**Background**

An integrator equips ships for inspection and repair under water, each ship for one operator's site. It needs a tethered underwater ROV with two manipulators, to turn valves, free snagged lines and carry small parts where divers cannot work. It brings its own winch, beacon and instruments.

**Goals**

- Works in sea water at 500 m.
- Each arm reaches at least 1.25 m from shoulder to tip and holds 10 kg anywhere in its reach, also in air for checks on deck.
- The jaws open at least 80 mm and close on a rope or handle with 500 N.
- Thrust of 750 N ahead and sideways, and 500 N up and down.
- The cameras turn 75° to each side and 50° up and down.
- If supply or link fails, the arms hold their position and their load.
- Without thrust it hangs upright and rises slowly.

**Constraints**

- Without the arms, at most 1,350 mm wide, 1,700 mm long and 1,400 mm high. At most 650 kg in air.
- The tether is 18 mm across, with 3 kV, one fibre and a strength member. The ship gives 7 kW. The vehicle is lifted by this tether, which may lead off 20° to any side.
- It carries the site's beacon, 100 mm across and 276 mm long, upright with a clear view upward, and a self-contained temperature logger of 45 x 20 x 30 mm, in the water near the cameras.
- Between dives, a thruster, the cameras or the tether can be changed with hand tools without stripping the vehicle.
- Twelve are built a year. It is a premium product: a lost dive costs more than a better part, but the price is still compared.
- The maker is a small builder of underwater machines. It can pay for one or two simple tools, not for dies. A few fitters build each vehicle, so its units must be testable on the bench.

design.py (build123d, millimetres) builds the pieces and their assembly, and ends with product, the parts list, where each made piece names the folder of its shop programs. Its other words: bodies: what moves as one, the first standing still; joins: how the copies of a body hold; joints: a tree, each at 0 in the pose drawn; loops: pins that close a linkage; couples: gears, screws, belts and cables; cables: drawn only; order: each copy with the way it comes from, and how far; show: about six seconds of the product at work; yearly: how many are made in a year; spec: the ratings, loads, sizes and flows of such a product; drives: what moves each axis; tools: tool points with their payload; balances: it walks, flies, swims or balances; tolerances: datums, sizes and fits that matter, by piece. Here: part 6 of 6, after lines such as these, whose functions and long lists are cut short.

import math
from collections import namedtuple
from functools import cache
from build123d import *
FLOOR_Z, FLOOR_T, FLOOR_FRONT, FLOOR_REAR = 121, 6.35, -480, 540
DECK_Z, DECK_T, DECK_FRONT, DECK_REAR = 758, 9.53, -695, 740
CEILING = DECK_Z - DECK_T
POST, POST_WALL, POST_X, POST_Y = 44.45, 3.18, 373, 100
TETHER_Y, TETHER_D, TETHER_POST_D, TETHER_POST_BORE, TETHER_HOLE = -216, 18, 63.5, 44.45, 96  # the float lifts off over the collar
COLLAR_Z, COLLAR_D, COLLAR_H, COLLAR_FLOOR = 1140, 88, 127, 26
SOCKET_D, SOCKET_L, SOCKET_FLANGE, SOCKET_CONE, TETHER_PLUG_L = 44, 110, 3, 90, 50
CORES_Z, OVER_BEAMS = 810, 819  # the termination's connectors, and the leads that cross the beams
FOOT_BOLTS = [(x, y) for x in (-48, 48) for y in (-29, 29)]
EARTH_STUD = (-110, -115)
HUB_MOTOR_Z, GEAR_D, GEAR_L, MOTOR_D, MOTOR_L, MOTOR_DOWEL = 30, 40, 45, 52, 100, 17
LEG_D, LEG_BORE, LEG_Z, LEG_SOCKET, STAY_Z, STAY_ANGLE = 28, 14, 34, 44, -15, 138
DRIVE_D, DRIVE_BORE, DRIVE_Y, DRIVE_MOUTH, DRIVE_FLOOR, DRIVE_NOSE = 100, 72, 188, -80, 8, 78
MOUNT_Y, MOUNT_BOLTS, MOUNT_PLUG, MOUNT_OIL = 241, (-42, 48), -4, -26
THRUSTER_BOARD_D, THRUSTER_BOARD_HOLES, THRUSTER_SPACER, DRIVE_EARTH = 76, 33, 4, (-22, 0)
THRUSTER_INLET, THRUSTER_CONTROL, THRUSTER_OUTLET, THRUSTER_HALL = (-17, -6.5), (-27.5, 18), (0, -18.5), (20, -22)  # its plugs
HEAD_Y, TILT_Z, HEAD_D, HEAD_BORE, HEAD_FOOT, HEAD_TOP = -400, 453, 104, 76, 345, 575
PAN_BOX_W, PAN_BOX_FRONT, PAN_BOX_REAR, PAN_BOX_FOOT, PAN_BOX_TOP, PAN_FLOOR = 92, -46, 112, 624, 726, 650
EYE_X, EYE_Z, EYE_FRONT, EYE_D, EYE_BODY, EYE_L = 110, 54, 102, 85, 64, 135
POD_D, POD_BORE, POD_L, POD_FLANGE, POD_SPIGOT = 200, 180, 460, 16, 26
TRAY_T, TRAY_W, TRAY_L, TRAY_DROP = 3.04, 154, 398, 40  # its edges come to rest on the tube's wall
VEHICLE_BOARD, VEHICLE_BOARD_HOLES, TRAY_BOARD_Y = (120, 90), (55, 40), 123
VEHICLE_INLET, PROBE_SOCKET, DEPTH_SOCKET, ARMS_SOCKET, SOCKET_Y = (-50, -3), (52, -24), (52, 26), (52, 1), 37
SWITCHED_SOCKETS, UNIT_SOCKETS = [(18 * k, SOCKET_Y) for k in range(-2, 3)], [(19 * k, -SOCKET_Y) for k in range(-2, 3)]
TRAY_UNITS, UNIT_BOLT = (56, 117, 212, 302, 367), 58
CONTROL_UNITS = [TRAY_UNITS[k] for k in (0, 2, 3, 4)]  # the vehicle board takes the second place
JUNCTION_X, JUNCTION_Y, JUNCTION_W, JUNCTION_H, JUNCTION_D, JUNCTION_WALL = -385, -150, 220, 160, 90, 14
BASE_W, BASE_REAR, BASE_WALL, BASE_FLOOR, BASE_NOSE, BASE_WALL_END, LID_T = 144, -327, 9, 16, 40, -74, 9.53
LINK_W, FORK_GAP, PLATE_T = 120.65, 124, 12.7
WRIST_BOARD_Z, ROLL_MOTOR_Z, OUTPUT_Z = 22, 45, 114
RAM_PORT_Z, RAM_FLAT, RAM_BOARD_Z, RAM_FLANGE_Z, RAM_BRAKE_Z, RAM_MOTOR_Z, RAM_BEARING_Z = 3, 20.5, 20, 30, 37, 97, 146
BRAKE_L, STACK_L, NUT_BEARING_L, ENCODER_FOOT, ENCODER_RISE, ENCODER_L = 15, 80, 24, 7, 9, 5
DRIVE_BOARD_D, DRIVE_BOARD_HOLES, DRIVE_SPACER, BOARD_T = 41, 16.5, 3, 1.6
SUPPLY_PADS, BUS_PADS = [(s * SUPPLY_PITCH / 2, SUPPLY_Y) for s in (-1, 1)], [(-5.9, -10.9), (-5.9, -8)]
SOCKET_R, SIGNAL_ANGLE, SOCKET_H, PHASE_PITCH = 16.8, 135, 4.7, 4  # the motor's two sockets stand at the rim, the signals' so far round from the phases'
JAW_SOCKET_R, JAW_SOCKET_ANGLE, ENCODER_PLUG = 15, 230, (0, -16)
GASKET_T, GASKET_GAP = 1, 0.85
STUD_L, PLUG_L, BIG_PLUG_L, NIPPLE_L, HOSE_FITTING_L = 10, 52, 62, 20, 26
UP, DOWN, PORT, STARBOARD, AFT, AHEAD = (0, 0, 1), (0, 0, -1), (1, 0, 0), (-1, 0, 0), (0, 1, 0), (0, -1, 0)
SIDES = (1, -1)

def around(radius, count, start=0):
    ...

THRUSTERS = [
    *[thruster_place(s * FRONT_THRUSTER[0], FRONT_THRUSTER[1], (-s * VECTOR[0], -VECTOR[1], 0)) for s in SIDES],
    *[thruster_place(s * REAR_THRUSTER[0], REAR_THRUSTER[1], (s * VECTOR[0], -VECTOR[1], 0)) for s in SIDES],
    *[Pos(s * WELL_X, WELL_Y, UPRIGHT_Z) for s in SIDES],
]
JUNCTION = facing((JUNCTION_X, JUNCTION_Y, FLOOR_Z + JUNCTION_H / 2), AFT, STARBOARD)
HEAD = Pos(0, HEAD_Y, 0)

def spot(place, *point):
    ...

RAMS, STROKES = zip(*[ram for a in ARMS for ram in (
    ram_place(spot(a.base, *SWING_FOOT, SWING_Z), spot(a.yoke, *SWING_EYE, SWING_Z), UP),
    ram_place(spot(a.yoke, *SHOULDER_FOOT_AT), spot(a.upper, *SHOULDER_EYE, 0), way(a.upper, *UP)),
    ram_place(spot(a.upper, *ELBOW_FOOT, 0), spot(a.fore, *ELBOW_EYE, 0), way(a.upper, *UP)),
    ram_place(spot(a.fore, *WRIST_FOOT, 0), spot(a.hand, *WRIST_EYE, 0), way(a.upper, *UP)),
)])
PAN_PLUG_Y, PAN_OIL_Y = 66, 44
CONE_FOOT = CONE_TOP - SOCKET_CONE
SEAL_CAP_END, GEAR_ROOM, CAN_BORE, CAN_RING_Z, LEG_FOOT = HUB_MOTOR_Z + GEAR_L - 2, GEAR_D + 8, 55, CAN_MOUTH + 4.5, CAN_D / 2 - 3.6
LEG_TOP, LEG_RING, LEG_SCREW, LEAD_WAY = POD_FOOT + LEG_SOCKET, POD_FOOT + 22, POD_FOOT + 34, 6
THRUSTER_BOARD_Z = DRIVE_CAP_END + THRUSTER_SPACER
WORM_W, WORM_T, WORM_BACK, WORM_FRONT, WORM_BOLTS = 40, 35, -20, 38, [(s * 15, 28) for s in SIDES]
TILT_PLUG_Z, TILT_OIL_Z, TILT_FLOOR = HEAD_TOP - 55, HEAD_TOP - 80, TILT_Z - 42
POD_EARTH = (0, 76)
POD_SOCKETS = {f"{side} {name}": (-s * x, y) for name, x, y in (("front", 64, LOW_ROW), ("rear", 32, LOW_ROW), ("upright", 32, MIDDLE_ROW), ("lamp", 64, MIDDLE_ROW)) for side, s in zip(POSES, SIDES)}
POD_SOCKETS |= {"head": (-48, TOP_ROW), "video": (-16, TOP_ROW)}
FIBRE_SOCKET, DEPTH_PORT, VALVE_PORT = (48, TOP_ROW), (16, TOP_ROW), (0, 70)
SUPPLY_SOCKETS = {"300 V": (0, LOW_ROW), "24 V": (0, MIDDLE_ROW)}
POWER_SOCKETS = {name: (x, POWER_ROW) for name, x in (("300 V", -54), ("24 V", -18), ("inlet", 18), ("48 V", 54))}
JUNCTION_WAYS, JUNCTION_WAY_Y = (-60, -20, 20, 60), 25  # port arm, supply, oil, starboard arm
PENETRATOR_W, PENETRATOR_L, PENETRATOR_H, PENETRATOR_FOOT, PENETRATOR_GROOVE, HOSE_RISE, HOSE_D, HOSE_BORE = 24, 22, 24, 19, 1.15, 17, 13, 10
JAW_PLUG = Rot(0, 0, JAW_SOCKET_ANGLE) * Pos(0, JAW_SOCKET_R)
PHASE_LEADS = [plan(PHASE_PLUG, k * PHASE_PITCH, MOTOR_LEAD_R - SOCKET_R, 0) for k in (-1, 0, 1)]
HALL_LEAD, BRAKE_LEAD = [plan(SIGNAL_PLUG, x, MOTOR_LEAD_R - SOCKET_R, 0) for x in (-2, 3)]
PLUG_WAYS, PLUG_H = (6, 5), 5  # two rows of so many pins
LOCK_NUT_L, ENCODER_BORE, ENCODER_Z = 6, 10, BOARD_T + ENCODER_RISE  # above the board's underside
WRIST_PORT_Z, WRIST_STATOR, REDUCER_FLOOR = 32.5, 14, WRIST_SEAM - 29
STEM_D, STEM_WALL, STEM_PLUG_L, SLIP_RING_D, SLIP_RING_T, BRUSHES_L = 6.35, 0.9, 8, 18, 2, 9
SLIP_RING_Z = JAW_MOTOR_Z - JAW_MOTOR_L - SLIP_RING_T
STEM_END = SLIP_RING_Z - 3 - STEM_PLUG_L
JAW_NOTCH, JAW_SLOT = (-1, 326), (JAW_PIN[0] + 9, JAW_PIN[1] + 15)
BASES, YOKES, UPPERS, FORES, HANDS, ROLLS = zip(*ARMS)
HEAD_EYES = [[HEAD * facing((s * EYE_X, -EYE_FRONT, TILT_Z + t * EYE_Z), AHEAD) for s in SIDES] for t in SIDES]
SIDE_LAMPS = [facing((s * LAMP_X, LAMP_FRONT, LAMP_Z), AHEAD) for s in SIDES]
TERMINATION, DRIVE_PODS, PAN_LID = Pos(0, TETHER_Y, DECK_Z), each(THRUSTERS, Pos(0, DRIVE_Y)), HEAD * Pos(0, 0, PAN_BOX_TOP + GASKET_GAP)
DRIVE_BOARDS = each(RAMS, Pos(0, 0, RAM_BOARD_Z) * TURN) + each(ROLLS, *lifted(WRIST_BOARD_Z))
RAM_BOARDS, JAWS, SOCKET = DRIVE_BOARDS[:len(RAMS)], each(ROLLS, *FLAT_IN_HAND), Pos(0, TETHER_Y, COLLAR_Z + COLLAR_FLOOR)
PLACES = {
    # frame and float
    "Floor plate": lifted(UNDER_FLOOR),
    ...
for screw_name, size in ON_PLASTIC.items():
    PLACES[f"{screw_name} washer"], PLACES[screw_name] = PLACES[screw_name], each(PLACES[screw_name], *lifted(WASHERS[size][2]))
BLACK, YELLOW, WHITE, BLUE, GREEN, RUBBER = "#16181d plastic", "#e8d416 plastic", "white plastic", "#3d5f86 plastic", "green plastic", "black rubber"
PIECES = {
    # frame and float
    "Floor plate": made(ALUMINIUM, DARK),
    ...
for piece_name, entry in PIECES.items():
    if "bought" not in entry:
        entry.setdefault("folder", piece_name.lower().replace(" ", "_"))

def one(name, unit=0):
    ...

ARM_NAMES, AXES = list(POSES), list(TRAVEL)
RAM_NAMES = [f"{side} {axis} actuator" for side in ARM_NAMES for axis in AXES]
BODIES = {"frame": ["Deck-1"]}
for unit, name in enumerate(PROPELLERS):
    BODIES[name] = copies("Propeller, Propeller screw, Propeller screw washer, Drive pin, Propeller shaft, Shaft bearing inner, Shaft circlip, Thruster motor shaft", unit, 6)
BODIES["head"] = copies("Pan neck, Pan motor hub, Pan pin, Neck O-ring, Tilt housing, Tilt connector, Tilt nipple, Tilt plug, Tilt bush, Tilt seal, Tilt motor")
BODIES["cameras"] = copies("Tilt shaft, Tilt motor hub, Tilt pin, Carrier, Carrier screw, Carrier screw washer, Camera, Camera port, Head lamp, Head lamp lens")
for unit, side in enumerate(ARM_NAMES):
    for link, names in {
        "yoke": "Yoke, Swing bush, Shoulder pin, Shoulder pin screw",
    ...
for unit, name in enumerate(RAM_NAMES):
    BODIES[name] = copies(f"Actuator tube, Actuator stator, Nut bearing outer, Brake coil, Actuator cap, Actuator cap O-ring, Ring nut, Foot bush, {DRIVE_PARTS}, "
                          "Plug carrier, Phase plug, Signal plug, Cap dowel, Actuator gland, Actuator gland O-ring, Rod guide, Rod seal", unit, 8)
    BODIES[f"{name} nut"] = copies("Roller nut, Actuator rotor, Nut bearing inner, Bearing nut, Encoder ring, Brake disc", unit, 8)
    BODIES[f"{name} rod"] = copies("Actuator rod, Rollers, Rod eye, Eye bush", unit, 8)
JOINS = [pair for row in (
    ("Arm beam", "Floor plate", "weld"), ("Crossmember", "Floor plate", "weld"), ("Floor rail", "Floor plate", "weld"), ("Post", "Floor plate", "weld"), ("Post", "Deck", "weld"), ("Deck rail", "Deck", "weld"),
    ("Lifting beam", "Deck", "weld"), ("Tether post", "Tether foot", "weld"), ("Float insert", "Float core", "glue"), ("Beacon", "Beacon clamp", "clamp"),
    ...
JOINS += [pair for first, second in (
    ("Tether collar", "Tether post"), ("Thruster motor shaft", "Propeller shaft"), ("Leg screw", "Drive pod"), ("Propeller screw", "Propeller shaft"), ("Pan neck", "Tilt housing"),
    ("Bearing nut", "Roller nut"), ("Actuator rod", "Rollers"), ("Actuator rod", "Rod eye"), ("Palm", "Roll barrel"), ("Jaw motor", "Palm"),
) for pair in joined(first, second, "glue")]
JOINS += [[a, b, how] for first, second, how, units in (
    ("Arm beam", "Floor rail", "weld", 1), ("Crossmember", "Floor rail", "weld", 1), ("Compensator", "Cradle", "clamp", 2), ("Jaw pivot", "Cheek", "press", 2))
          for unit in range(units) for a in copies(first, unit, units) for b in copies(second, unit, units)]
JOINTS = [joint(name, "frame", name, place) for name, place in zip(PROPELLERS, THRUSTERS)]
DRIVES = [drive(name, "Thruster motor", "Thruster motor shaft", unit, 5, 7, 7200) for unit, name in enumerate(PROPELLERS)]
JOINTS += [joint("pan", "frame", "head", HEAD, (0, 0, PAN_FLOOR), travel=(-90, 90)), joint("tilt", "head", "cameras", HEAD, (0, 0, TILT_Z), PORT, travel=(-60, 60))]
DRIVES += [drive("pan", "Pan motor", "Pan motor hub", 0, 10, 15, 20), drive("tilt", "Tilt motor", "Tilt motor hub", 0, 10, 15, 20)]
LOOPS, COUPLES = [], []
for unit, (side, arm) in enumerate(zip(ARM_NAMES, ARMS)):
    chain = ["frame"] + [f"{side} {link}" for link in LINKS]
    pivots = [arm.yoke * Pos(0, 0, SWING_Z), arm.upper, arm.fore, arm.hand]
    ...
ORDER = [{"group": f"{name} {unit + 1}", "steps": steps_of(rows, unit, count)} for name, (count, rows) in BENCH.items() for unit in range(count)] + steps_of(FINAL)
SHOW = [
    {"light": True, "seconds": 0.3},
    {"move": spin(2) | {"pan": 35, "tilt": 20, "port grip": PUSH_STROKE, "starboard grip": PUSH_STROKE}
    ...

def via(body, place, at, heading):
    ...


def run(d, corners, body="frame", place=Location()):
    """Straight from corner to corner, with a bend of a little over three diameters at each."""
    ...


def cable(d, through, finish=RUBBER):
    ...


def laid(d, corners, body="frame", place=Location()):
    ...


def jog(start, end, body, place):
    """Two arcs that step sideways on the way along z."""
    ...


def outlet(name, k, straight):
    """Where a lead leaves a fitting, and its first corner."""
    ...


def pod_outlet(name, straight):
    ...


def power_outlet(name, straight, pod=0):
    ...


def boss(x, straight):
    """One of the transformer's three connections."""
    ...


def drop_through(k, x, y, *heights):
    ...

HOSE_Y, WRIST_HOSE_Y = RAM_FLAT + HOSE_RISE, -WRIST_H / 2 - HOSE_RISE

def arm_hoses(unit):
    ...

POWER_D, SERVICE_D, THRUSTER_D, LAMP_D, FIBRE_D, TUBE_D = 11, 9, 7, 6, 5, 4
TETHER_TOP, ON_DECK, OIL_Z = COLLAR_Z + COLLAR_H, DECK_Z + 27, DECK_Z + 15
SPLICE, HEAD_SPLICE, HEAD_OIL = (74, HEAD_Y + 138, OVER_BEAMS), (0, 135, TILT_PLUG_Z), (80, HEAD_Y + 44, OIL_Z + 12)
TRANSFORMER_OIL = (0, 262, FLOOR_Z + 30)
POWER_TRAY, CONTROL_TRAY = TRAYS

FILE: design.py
def in_post(name, d, side):
    """A tail of the tether's plug: coiled in the post, so that the plug can be drawn out of its top, and ending on a connector's stud."""
    stud, start, radius, pitch = spot(PLACES[name][0], 0, 0, -STUD_L), COLLAR_Z + COLLAR_FLOOR - SOCKET_L - TETHER_PLUG_L, 17, 48
    turns = [via("frame", Pos(0, TETHER_Y), (side * radius * x, side * radius * y, start - 30 - pitch * k / 4), (-side * y, side * x, -pitch / math.tau / radius))
             for k, (x, y) in enumerate(around(1, 4, 270) * 2 + around(1, 4, 270)[:3])]
    return cable(d, [via("frame", Pos(0, TETHER_Y), (-side * 15, -side * 8, start), DOWN), *turns, ["frame", list(stud), [math.copysign(1, stud.X), 0, 0]]])


def to_head(d, corners, x, y):
    """Down behind the pan box, with a bight over the power pod for the pan's whole range."""
    out = [via("frame", HEAD, (80 + x, aft, z), (0, 1, -0.2)) for aft, z in ((140, 605), (230, 585))]
    back = [via("head", HEAD, (40, 272 + x, TILT_PLUG_Z + 32), (-1, 0, -0.6)), via("head", HEAD, (-x, 228, TILT_PLUG_Z + 4), (0, -1, -0.1)), via("head", HEAD, HEAD_SPLICE, AHEAD)]
    return cable(d, run(d, corners + drop_through(2, x, y, 660)) + out + back)


def to_eye(eye, side, bow):
    """From the head's splice to a camera or lamp, with a bow for the tilt's whole range."""
    return cable(LAMP_D - 1, [*[via("head", HEAD, (side * x, y, z), (side * dx, dy, dz)) for (x, y, z), (dx, dy, dz) in bow], via("cameras", eye, (0, 0, -EYE_L - 12), UP)])


CAMERA_BOW = [(HEAD_SPLICE, (1, 0.6, 0)), ((74, 172, TILT_PLUG_Z - 4), PORT), ((EYE_X + 6, 125, TILT_Z + EYE_Z), AHEAD)]
LAMP_BOW = [(HEAD_SPLICE, (1, 0, -0.6)), ((58, 146, TILT_Z - 13), (0.4, 0, -1)), ((EYE_X - 8, 112, TILT_Z - EYE_Z - 30), (0.3, -1, 0))]


CABLES = [
    cable(TETHER_D, [via("frame", SOCKET, (0, 0, CONE_FOOT), UP), ["frame", [0, TETHER_Y, TETHER_TOP - 30], UP], ["frame", [-30, TETHER_Y, TETHER_TOP + 200], [-0.28, 0, 0.96]],
                     ["frame", [-160, TETHER_Y, TETHER_TOP + 440], [-0.6, 0, 0.8]], ["frame", [-350, TETHER_Y, TETHER_TOP + 670], [-0.64, 0, 0.77]]], YELLOW),
    *[laid(d, [(0, y, CONE_FOOT), (0, y, 9 - SOCKET_L)], place=SOCKET) for d, y in ((6, -3), (3, 4))],
    in_post("Post connector", 5, 1),
    in_post("Post fibre connector", 3, -1),
    laid(POWER_D, outlet("Post connector", 0, 60) + [(-280, -200, OVER_BEAMS), (-POST_X, -100, OVER_BEAMS), *drop_through(1, 0, -6, OVER_BEAMS, FLOOR_Z + 70), (-200, 290, FLOOR_Z + 70)] + boss(-80, 66)[::-1]),
    laid(FIBRE_D, outlet("Post fibre connector", 0, 20) + [(101, -185, OVER_BEAMS), (101, -130, OVER_BEAMS), (-109, -50, 797), (-109, 400, 797), (-112, 480, 922), (-112, 540, 922)]
         + outlet("Pod fibre connector", 0, 22)[::-1]),
    laid(3, [(-FOOT_BOLTS[3][0] - 9, TETHER_Y + FOOT_BOLTS[3][1], DECK_Z + PLATE_T + 3), (-85, -185, DECK_Z + PLATE_T + 3), (-100, -178, OVER_BEAMS - 4), (-105, -135, OVER_BEAMS - 4),
             (EARTH_STUD[0], EARTH_STUD[1] - 6, DECK_Z + 2)]),
    laid(POWER_D, boss(80, 180) + power_outlet("inlet", 46)[::-1]),
    laid(POWER_D, power_outlet("300 V", 58) + [(300, 300, 440), *drop_through(0, -6, 4, 480, ON_DECK), (392, 300, ON_DECK), (392, 575, ON_DECK), (0, 575, ON_DECK)] + power_outlet("300 V", 47, 1)[::-1]),
    laid(SERVICE_D, power_outlet("24 V", 78) + [(330, 320, 440), *drop_through(0, 7, 4, 480, ON_DECK), (408, 300, ON_DECK), (408, 598, ON_DECK), (0, 598, ON_DECK)] + power_outlet("24 V", 70, 1)[::-1]),
    laid(POWER_D, power_outlet("48 V", 58) + [(-220, 330, 300), (-290, 52, 226)] + outlet("Junction connector", 0, 40)[::-1]),
    # head
    laid(SERVICE_D, pod_outlet("head", 30) + [(110, 548, 922), (110, 480, 922), (109, 400, 797), (109, -40, 797), (128, -120, OVER_BEAMS), (128, -225, OVER_BEAMS), SPLICE]),
    laid(LAMP_D, [SPLICE] + outlet("Pan connector", 0, OVER_BEAMS + 2 - CEILING - PLUG_L)[::-1]),
    to_head(THRUSTER_D, [SPLICE, *drop_through(2, -6, 2, OVER_BEAMS)], -6, 2),
    to_head(LAMP_D, pod_outlet("video", 44) + [(124, 562, 922), (124, 470, 922), (112, 390, 811), (112, 100, 811), (142, -120, OVER_BEAMS), (142, -260, OVER_BEAMS), *drop_through(2, 6, 2, OVER_BEAMS)], 6, 2),
    laid(THRUSTER_D, [HEAD_SPLICE, (0, HEAD_D / 2 - 1.5 + PLUG_L, TILT_PLUG_Z)], "head", HEAD),
    laid(4, [(0, HEAD_D / 2 - 1.5 - STUD_L, TILT_PLUG_Z), (0, 8, TILT_PLUG_Z), (0, 8, TILT_Z - WORM_BACK)], "head", HEAD),
    laid(4, [(0, PAN_PLUG_Y, CEILING - STUD_L), (0, PAN_PLUG_Y, PAN_FLOOR + 33)], place=HEAD),
    # oil
    laid(HOSE_D, outlet("Compensator", 2, 45) + [(-183, 255, 226), (-425, 215, 226), (-425, 100, 226)] + outlet("Junction nipple", 0, 40)[::-1]),
    laid(TUBE_D, outlet("Compensator", 0, 30) + [(537, 40, 126), (170, 40, 126), (170, 262, 140), TRANSFORMER_OIL] ),
    laid(TUBE_D, [TRANSFORMER_OIL] + boss(0, 38)[::-1]),
    laid(TUBE_D, [TRANSFORMER_OIL, (-170, 262, 140), *drop_through(1, -1, 11, 140, OIL_Z), (-200, 20, OIL_Z), (-150, -90, OIL_Z), (-60, -130, OVER_BEAMS)] + outlet("Post nipple", 0, 30)[::-1]),
    laid(TUBE_D, outlet("Compensator", 1, 45) + [(552, 50, 135), (420, 133, 135), *drop_through(0, 0, -11, 135, OVER_BEAMS - 5), (300, -100, OVER_BEAMS - 5), (170, -320, OVER_BEAMS - 5), HEAD_OIL]),
    laid(TUBE_D, [HEAD_OIL] + outlet("Pan nipple", 0, HEAD_OIL[2] - CEILING - NIPPLE_L)[::-1]),
    cable(TUBE_D, run(TUBE_D, [HEAD_OIL, *drop_through(2, 0, -9, HEAD_OIL[2], 660)])
          + [via("frame", HEAD, (66, 150, 572), (-0.2, 1, -0.6)), via("head", HEAD, (30, 204, TILT_OIL_Z + 25), (-1, 0, -1))]
          + [via("head", HEAD, (0, y, TILT_OIL_Z), AHEAD) for y in (165, HEAD_D / 2 - 1.5 + NIPPLE_L)]),
]
OIL_TEES = [outlet("Thruster nipple", k, 14)[1] for k in range(len(THRUSTERS))]
CABLES += [laid(TUBE_D, outlet("Thruster nipple", k, 14)) for k in range(4)]
CABLES += [laid(TUBE_D, outlet("Compensator", 3, 22) + [(-564, 190, 135), *drop_through(1, -8, 7, 135, OIL_Z), (-457, 151, OIL_Z)]),
           laid(TUBE_D, [OIL_TEES[3], (-330, 655, OIL_Z), (330, 655, OIL_Z), OIL_TEES[2]])]
for k, (side, s) in enumerate(zip(ARM_NAMES, SIDES)):
    CABLES += [
        laid(THRUSTER_D, pod_outlet(f"{side} front", 26) + [(s * 140, 544, OVER_BEAMS), (s * 440, 544, OVER_BEAMS), (s * 440, -100, OVER_BEAMS), (s * 300, -200, OVER_BEAMS), (s * 300, -330, OVER_BEAMS)]
             + outlet("Thruster connector", k, 28)[::-1]),  # with a bight, so that the thruster is lowered and unplugged below the deck
        laid(THRUSTER_D, pod_outlet(f"{side} rear", 74) + [(s * 140, 592, OVER_BEAMS), (s * 200, 650, OVER_BEAMS), (s * 270, 565, OVER_BEAMS), (s * 330, 565, OVER_BEAMS)] + outlet("Thruster connector", 2 + k, 28)[::-1]),
        laid(THRUSTER_D, pod_outlet(f"{side} upright", 60) + outlet("Thruster connector", 4 + k, 50)[::-1]),
        laid(LAMP_D, pod_outlet(f"{side} lamp", 42) + [(s * 170, 560, OVER_BEAMS), (s * 452, 560, OVER_BEAMS), *drop_through(3 + k, s * 7, 0, OVER_BEAMS, 690)]
             + [tuple(spot(SIDE_LAMPS[k], 0, 0, -EYE_L - z)) for z in (60, 12)]),
        laid(TUBE_D, [OIL_TEES[2 + k], (s * 430, 655, OIL_Z), (s * 457, 610, OIL_Z), (s * 457, -290, OIL_Z), OIL_TEES[k]]),
        laid(TUBE_D, outlet("Thruster nipple", 4 + k, 16) + [(s * 310, 512, 836), (s * 340, 512, OIL_Z), (s * 457, 512, OIL_Z)]),
        *[to_eye(eyes[k], s, bow) for eyes, bow in zip(HEAD_EYES, (CAMERA_BOW, LAMP_BOW))],
        *arm_hoses(k),
    ]

# Inside the drives
for name, board in zip(RAM_NAMES + [f"{side} hand" for side in ARM_NAMES], DRIVE_BOARDS):
    CABLES.append(laid(1, [(*ENCODER_PLUG, BOARD_T), (*ENCODER_PLUG, BOARD_T + 5), (0, -10.5, BOARD_T + 5), (0, -10.5, ENCODER_Z)], name, board))
for name, place, board in zip(RAM_NAMES, RAMS, DRIVE_BOARDS):
    plugs, brake, winding, riser = BOARD_T + SOCKET_H + PLUG_H, RAM_BRAKE_Z - RAM_BOARD_Z, RAM_MOTOR_Z - STACK_L / 2 - 4 - RAM_BOARD_Z, RAM_PORT_Z - RAM_BOARD_Z
    CABLES += [laid(2.3, [(*at, plugs), (*at, winding)], name, board) for at in PHASE_LEADS + [HALL_LEAD]] + [laid(1.5, [(*BRAKE_LEAD, plugs), (*BRAKE_LEAD, brake)], name, board)]
    CABLES += [laid(2.3, [(0.7 * x, -HOSE_Y, riser + 1), (0.7 * x, y - 3.2, riser + 1), (x, y, -2), (x, y, 0)], name, board) for x, y in SUPPLY_PADS]
    CABLES += [laid(1.2, [(s * 0.7, -HOSE_Y, riser - 1.5), (s * 0.7, -11.5, riser - 1.5), (s * 0.7, -11.5, -7.5), (0.95 * x, 0.95 * y, -3.5), (x, y, 0)], name, board) for s, (x, y) in zip((-1, 1), BUS_PADS)]
for side, board in zip(ARM_NAMES, DRIVE_BOARDS[len(RAMS):]):
    hand, winding, inlet = f"{side} hand", ROLL_MOTOR_Z - WRIST_STATOR / 2 - 4 - WRIST_BOARD_Z, WRIST_PORT_Z - WRIST_BOARD_Z
    CABLES += [laid(2.3, [(0.7 * x, WRIST_HOSE_Y, inlet), (0.7 * x, -30, inlet), (x, y, inlet - 1), (x, y, BOARD_T)], hand, board) for x, y in SUPPLY_PADS]
    CABLES += [laid(1.2, [(s * 0.7, WRIST_HOSE_Y, inlet - 2.5), (s * 0.7, -20, inlet - 2.5), (x, y, inlet - 3), (x, y, BOARD_T)], hand, board) for s, (x, y) in zip((-1, 1), BUS_PADS)]
    CABLES += [laid(1.5, [(0.9 * x, 0.9 * y, BOARD_T), (1.05 * x, 1.05 * y, winding)], hand, board) for x, y in PHASE_LEADS + [HALL_LEAD]]  # they plug into the same two sockets
    CABLES += [laid(1.6, [tuple(spot(JAW_PLUG, 0, -3, BOARD_T + 1)), (0, 0, BOARD_T + 1.4), (0, 0, STEM_END - 4 - WRIST_BOARD_Z)], hand, board),
               laid(1.2, [(SLIP_RING_D / 2, 0, SLIP_RING_Z + 1 - WRIST_BOARD_Z), (15, 0, SLIP_RING_Z + SLIP_RING_T - WRIST_BOARD_Z)], f"{side} gripper", board)]


def coil(place, radius, start, end, side):
    """A service loop, half a turn about z, so that the cap comes out far enough to unplug its board."""
    rise = (end - start) / (math.pi * radius)
    return [via("frame", place, (side * radius * x, side * radius * y, start + (end - start) * k / 2), (side * y, -side * x, rise)) for k, (x, y) in enumerate(((1, 0), (0, -1), (-1, 0)))]


for thruster, pod in zip(THRUSTERS, DRIVE_PODS):
    board, leg, gear = THRUSTER_BOARD_Z + BOARD_T, (0, 60, LEG_Z), (GEAR_D + GEAR_ROOM) / 4
    inlet, motor = via("frame", pod, (-22, 17, -40), DOWN), via("frame", pod, (8, -22, -47), DOWN)
    CABLES += [cable(4, [via("frame", pod, (0, DRIVE_D / 2 - 1.5 - STUD_L, MOUNT_PLUG), AHEAD), *coil(pod, 29, MOUNT_PLUG, -20, 1), inlet]),
               cable(4, run(4, [leg, (0, DRIVE_Y + LEAD_WAY, LEG_Z), (0, DRIVE_Y + LEAD_WAY, DRIVE_FLOOR)], place=thruster) + [via("frame", pod, (-6, -12, -15), (-1, -0.6, -0.8)), *coil(pod, 21, -26, -30, -1), motor])]
    CABLES += [cable(d, [fork, via("frame", pod, (*plug, board), DOWN)]) for d, plug, fork in ((2.5, THRUSTER_INLET, inlet), (2, THRUSTER_CONTROL, inlet), (2.5, THRUSTER_OUTLET, motor), (2, THRUSTER_HALL, motor))]
    CABLES += [laid(2, [(x, gear, HUB_MOTOR_Z + GEAR_L), (x, gear, LEG_Z + 1), (x, 40, LEG_Z + 1), leg], place=thruster) for x in (-4.2, -2.1, 0, 2.1, 4.2)]  # three phases, Hall sensors, earth
    tag = (DRIVE_EARTH[0], DRIVE_EARTH[1] + 4, DRIVE_FLOOR - 1.5)
    CABLES += [laid(1.5, [(0, DRIVE_D / 2 - 1.5 - STUD_L, MOUNT_PLUG), (0, 26, MOUNT_PLUG), (tag[0], 14, tag[2] - 1), tag], place=pod),
               laid(1.5, [tag, (-10, LEAD_WAY, 0), (-4, LEAD_WAY, 2), (-4, LEAD_WAY, DRIVE_FLOOR + 6), (0, LEAD_WAY - 2, LEG_Z - 14)], place=pod)]  # earth: connector, stud, and on in the motor's lead


# Inside the pods and the junction box
def stud(at, y):
    """A connector's tails, straight in as far as y on the tray."""
    return [(at[0], end, at[1] + TRAY_DROP) for end in (STUD_L - POD_FLANGE - POD_SPIGOT, y)]


def drop(x, y, z, height):
    """A lead that comes down on a terminal."""
    return [(x, y, height), (x, y, z)]


def socket(at, height):
    return drop(at[0], TRAY_BOARD_Y + at[1], 8 + BOARD_T, height)


def earth(at):
    """A connector's earth tail goes to the stud."""
    return stud(at, 14) + EARTH_LEAD[::-1]


MONITOR, CONTACTOR, ARM_UNIT, SERVICE_UNIT, SHUNT = TRAY_UNITS
FUSES, MULTIPLEXER, NAVIGATION, CHOPPER = CONTROL_UNITS
EARTH_LEAD = [(POD_EARTH[0], y, POD_EARTH[1] + TRAY_DROP - 6) for y in (1, 14)]
CABLES += [laid(d, corners, place=POWER_TRAY) for d, corners in (
    (7, stud(POWER_SOCKETS["inlet"], CONTACTOR - 20) + [(18, CONTACTOR - 20, 60)]),
    (7, stud(POWER_SOCKETS["300 V"], 50) + drop(-42, CONTACTOR, 60, 85)),
    (6, stud(POWER_SOCKETS["24 V"], SERVICE_UNIT) + [(-18, SERVICE_UNIT, 45)]),
    (7, stud(POWER_SOCKETS["48 V"], 120) + drop(42, ARM_UNIT, 45, 85)),
    (2, stud(POWER_SOCKETS["24 V"], MONITOR) + [(-18, MONITOR, 35)]),  # the coil pair, by way of the monitor's relay
    (2, stud(POWER_SOCKETS["24 V"], 10) + [(-18, 22, 98), (54, 22, 98)] + stud(POWER_SOCKETS["48 V"], 10)[::-1]),  # the arms' CAN pair
    *[(d, drop(x, y, z, top)[::-1] + drop(x, end, low, top)) for d, x, y, z, top, end, low in (
        (3, 0, MONITOR, 35, 72, CONTACTOR - 30, 60), (4, 22, CONTACTOR + 30, 60, 75, ARM_UNIT - 30, 45), (4, 0, CONTACTOR + 30, 60, 75, SERVICE_UNIT - 20, 45), (4, 30, ARM_UNIT + 35, 45, 62, SHUNT, 35))],
    (2, drop(-8, SERVICE_UNIT + 15, 45, 96)[::-1] + drop(-8, MONITOR + 8, 35, 96)),  # the monitor's 24 V
    (2, stud(POWER_SOCKETS["24 V"], 130) + drop(-34, ARM_UNIT + 20, 45, 85)),  # the arms' CAN reference, to the 48 V return
    (2.5, EARTH_LEAD[:1] + drop(8, MONITOR - 8, 35, EARTH_LEAD[0][2])),  # the earth that it measures against
    (2.5, earth(POWER_SOCKETS["inlet"])))]
HEAD_FORK = (-20, TRAY_BOARD_Y, 50)
CABLES += [cable(d, run(d, stud(at, 0), place=CONTROL_TRAY) + [via("frame", CONTROL_TRAY, (0.7 * at[0], FUSES - 15, 14), AFT)])
           for d, at in [(7, SUPPLY_SOCKETS["300 V"])] + [(4, POD_SOCKETS[f"{side} {name}"]) for side in ARM_NAMES for name in ("front", "rear")]]
CABLES += [laid(d, corners, place=CONTROL_TRAY) for d, corners in (
    *[(4, stud(at, FUSES - 6) + [(at[0], FUSES - 6, 25)]) for at in (POD_SOCKETS[f"{side} upright"] for side in ARM_NAMES)],
    (3, drop(38, FUSES + 9, 25, 38)[::-1] + socket(UNIT_SOCKETS[4], 38)),  # 24 V and CAN for the thrusters
    (6, stud(SUPPLY_SOCKETS["24 V"], 70) + socket(VEHICLE_INLET, 62)),
    *[(2, stud(SUPPLY_SOCKETS["24 V"], 60) + socket(at, height)) for at, height in ((SWITCHED_SOCKETS[4], 56), (ARMS_SOCKET, 45))],
    *[(3, stud(POD_SOCKETS[f"{side} lamp"], 130) + socket(SWITCHED_SOCKETS[n], 62)) for side, n in zip(ARM_NAMES, (0, 3))],
    (5, stud(POD_SOCKETS["head"], 90) + [HEAD_FORK]),
    *[(2.5, [HEAD_FORK, *socket(at, 36)]) for at in SWITCHED_SOCKETS[1:3] + UNIT_SOCKETS[:2]],
    (4, stud(POD_SOCKETS["video"], MULTIPLEXER - 20) + [(-16, MULTIPLEXER - 20, 35)]),
    (3, stud(FIBRE_SOCKET, 150) + drop(40, MULTIPLEXER, 35, 94)),
    (2, stud(DEPTH_PORT, 80) + socket(DEPTH_SOCKET, 75)),
    *[(3, socket(UNIT_SOCKETS[n], 72)[::-1] + drop(x, y, 35, 72)) for n, x, y in ((2, 0, MULTIPLEXER), (3, 19, NAVIGATION))],
    (2, socket(PROBE_SOCKET, 22)[::-1] + [(68, 80, 22), (62, 9, 12), (58, 9, -14), (20, 40, -42)]),  # the leak probe's bare ends lie low in the tube
    (2.5, stud(SUPPLY_SOCKETS["300 V"], 10) + [(-16, 22, 45), (-16, 22, 78), *EARTH_LEAD[::-1]]),
    (2.5, EARTH_LEAD[:1] + drop(8, FUSES, 25, EARTH_LEAD[0][2])),  # earth for the thrusters' cables
    (4, drop(-40, FUSES + 6, 25, 80)[::-1] + drop(-40, CHOPPER, 35, 80)))]
CABLES += [cable(7, jog((x, JUNCTION_WAY_Y, JUNCTION_D + GASKET_GAP + LID_T - STUD_L), (0.75 * x, JUNCTION_WAY_Y - 8, JUNCTION_WALL + 30), "frame", JUNCTION)) for x in JUNCTION_WAYS if x != JUNCTION_WAYS[2]]

product = {
    "name": "Tethered work ROV with two manipulators",
    "yearly": 12,
    "pieces": PIECES,
    "bodies": BODIES,
    "joins": JOINS,
    "joints": JOINTS,
    "loops": LOOPS,
    "couples": COUPLES,
    "drives": DRIVES,
    "tools": [{"on": one("Palm", unit), "at": list(spot(roll, 0, 0, JAW_NOTCH[1])), "payload_kg": 10} for unit, roll in enumerate(ROLLS)],
    "balances": True,  # it swims
    "order": ORDER,
    "show": SHOW,
    "cables": CABLES,
    # Each pair is screwed together, its pivot bores in line, and its pin holes are reamed through both; the two are then marked, and stay a set
    "tolerances": {"together": [["Arm base", "Base lid"], ["Spine", "Starboard plate"], ["Spine", "Port plate"], ["Elbow knuckle", "Forearm"]]},
    "spec": {"grams": 580000, "volts": 3000, "watts": 7000, "ip": 68},
}
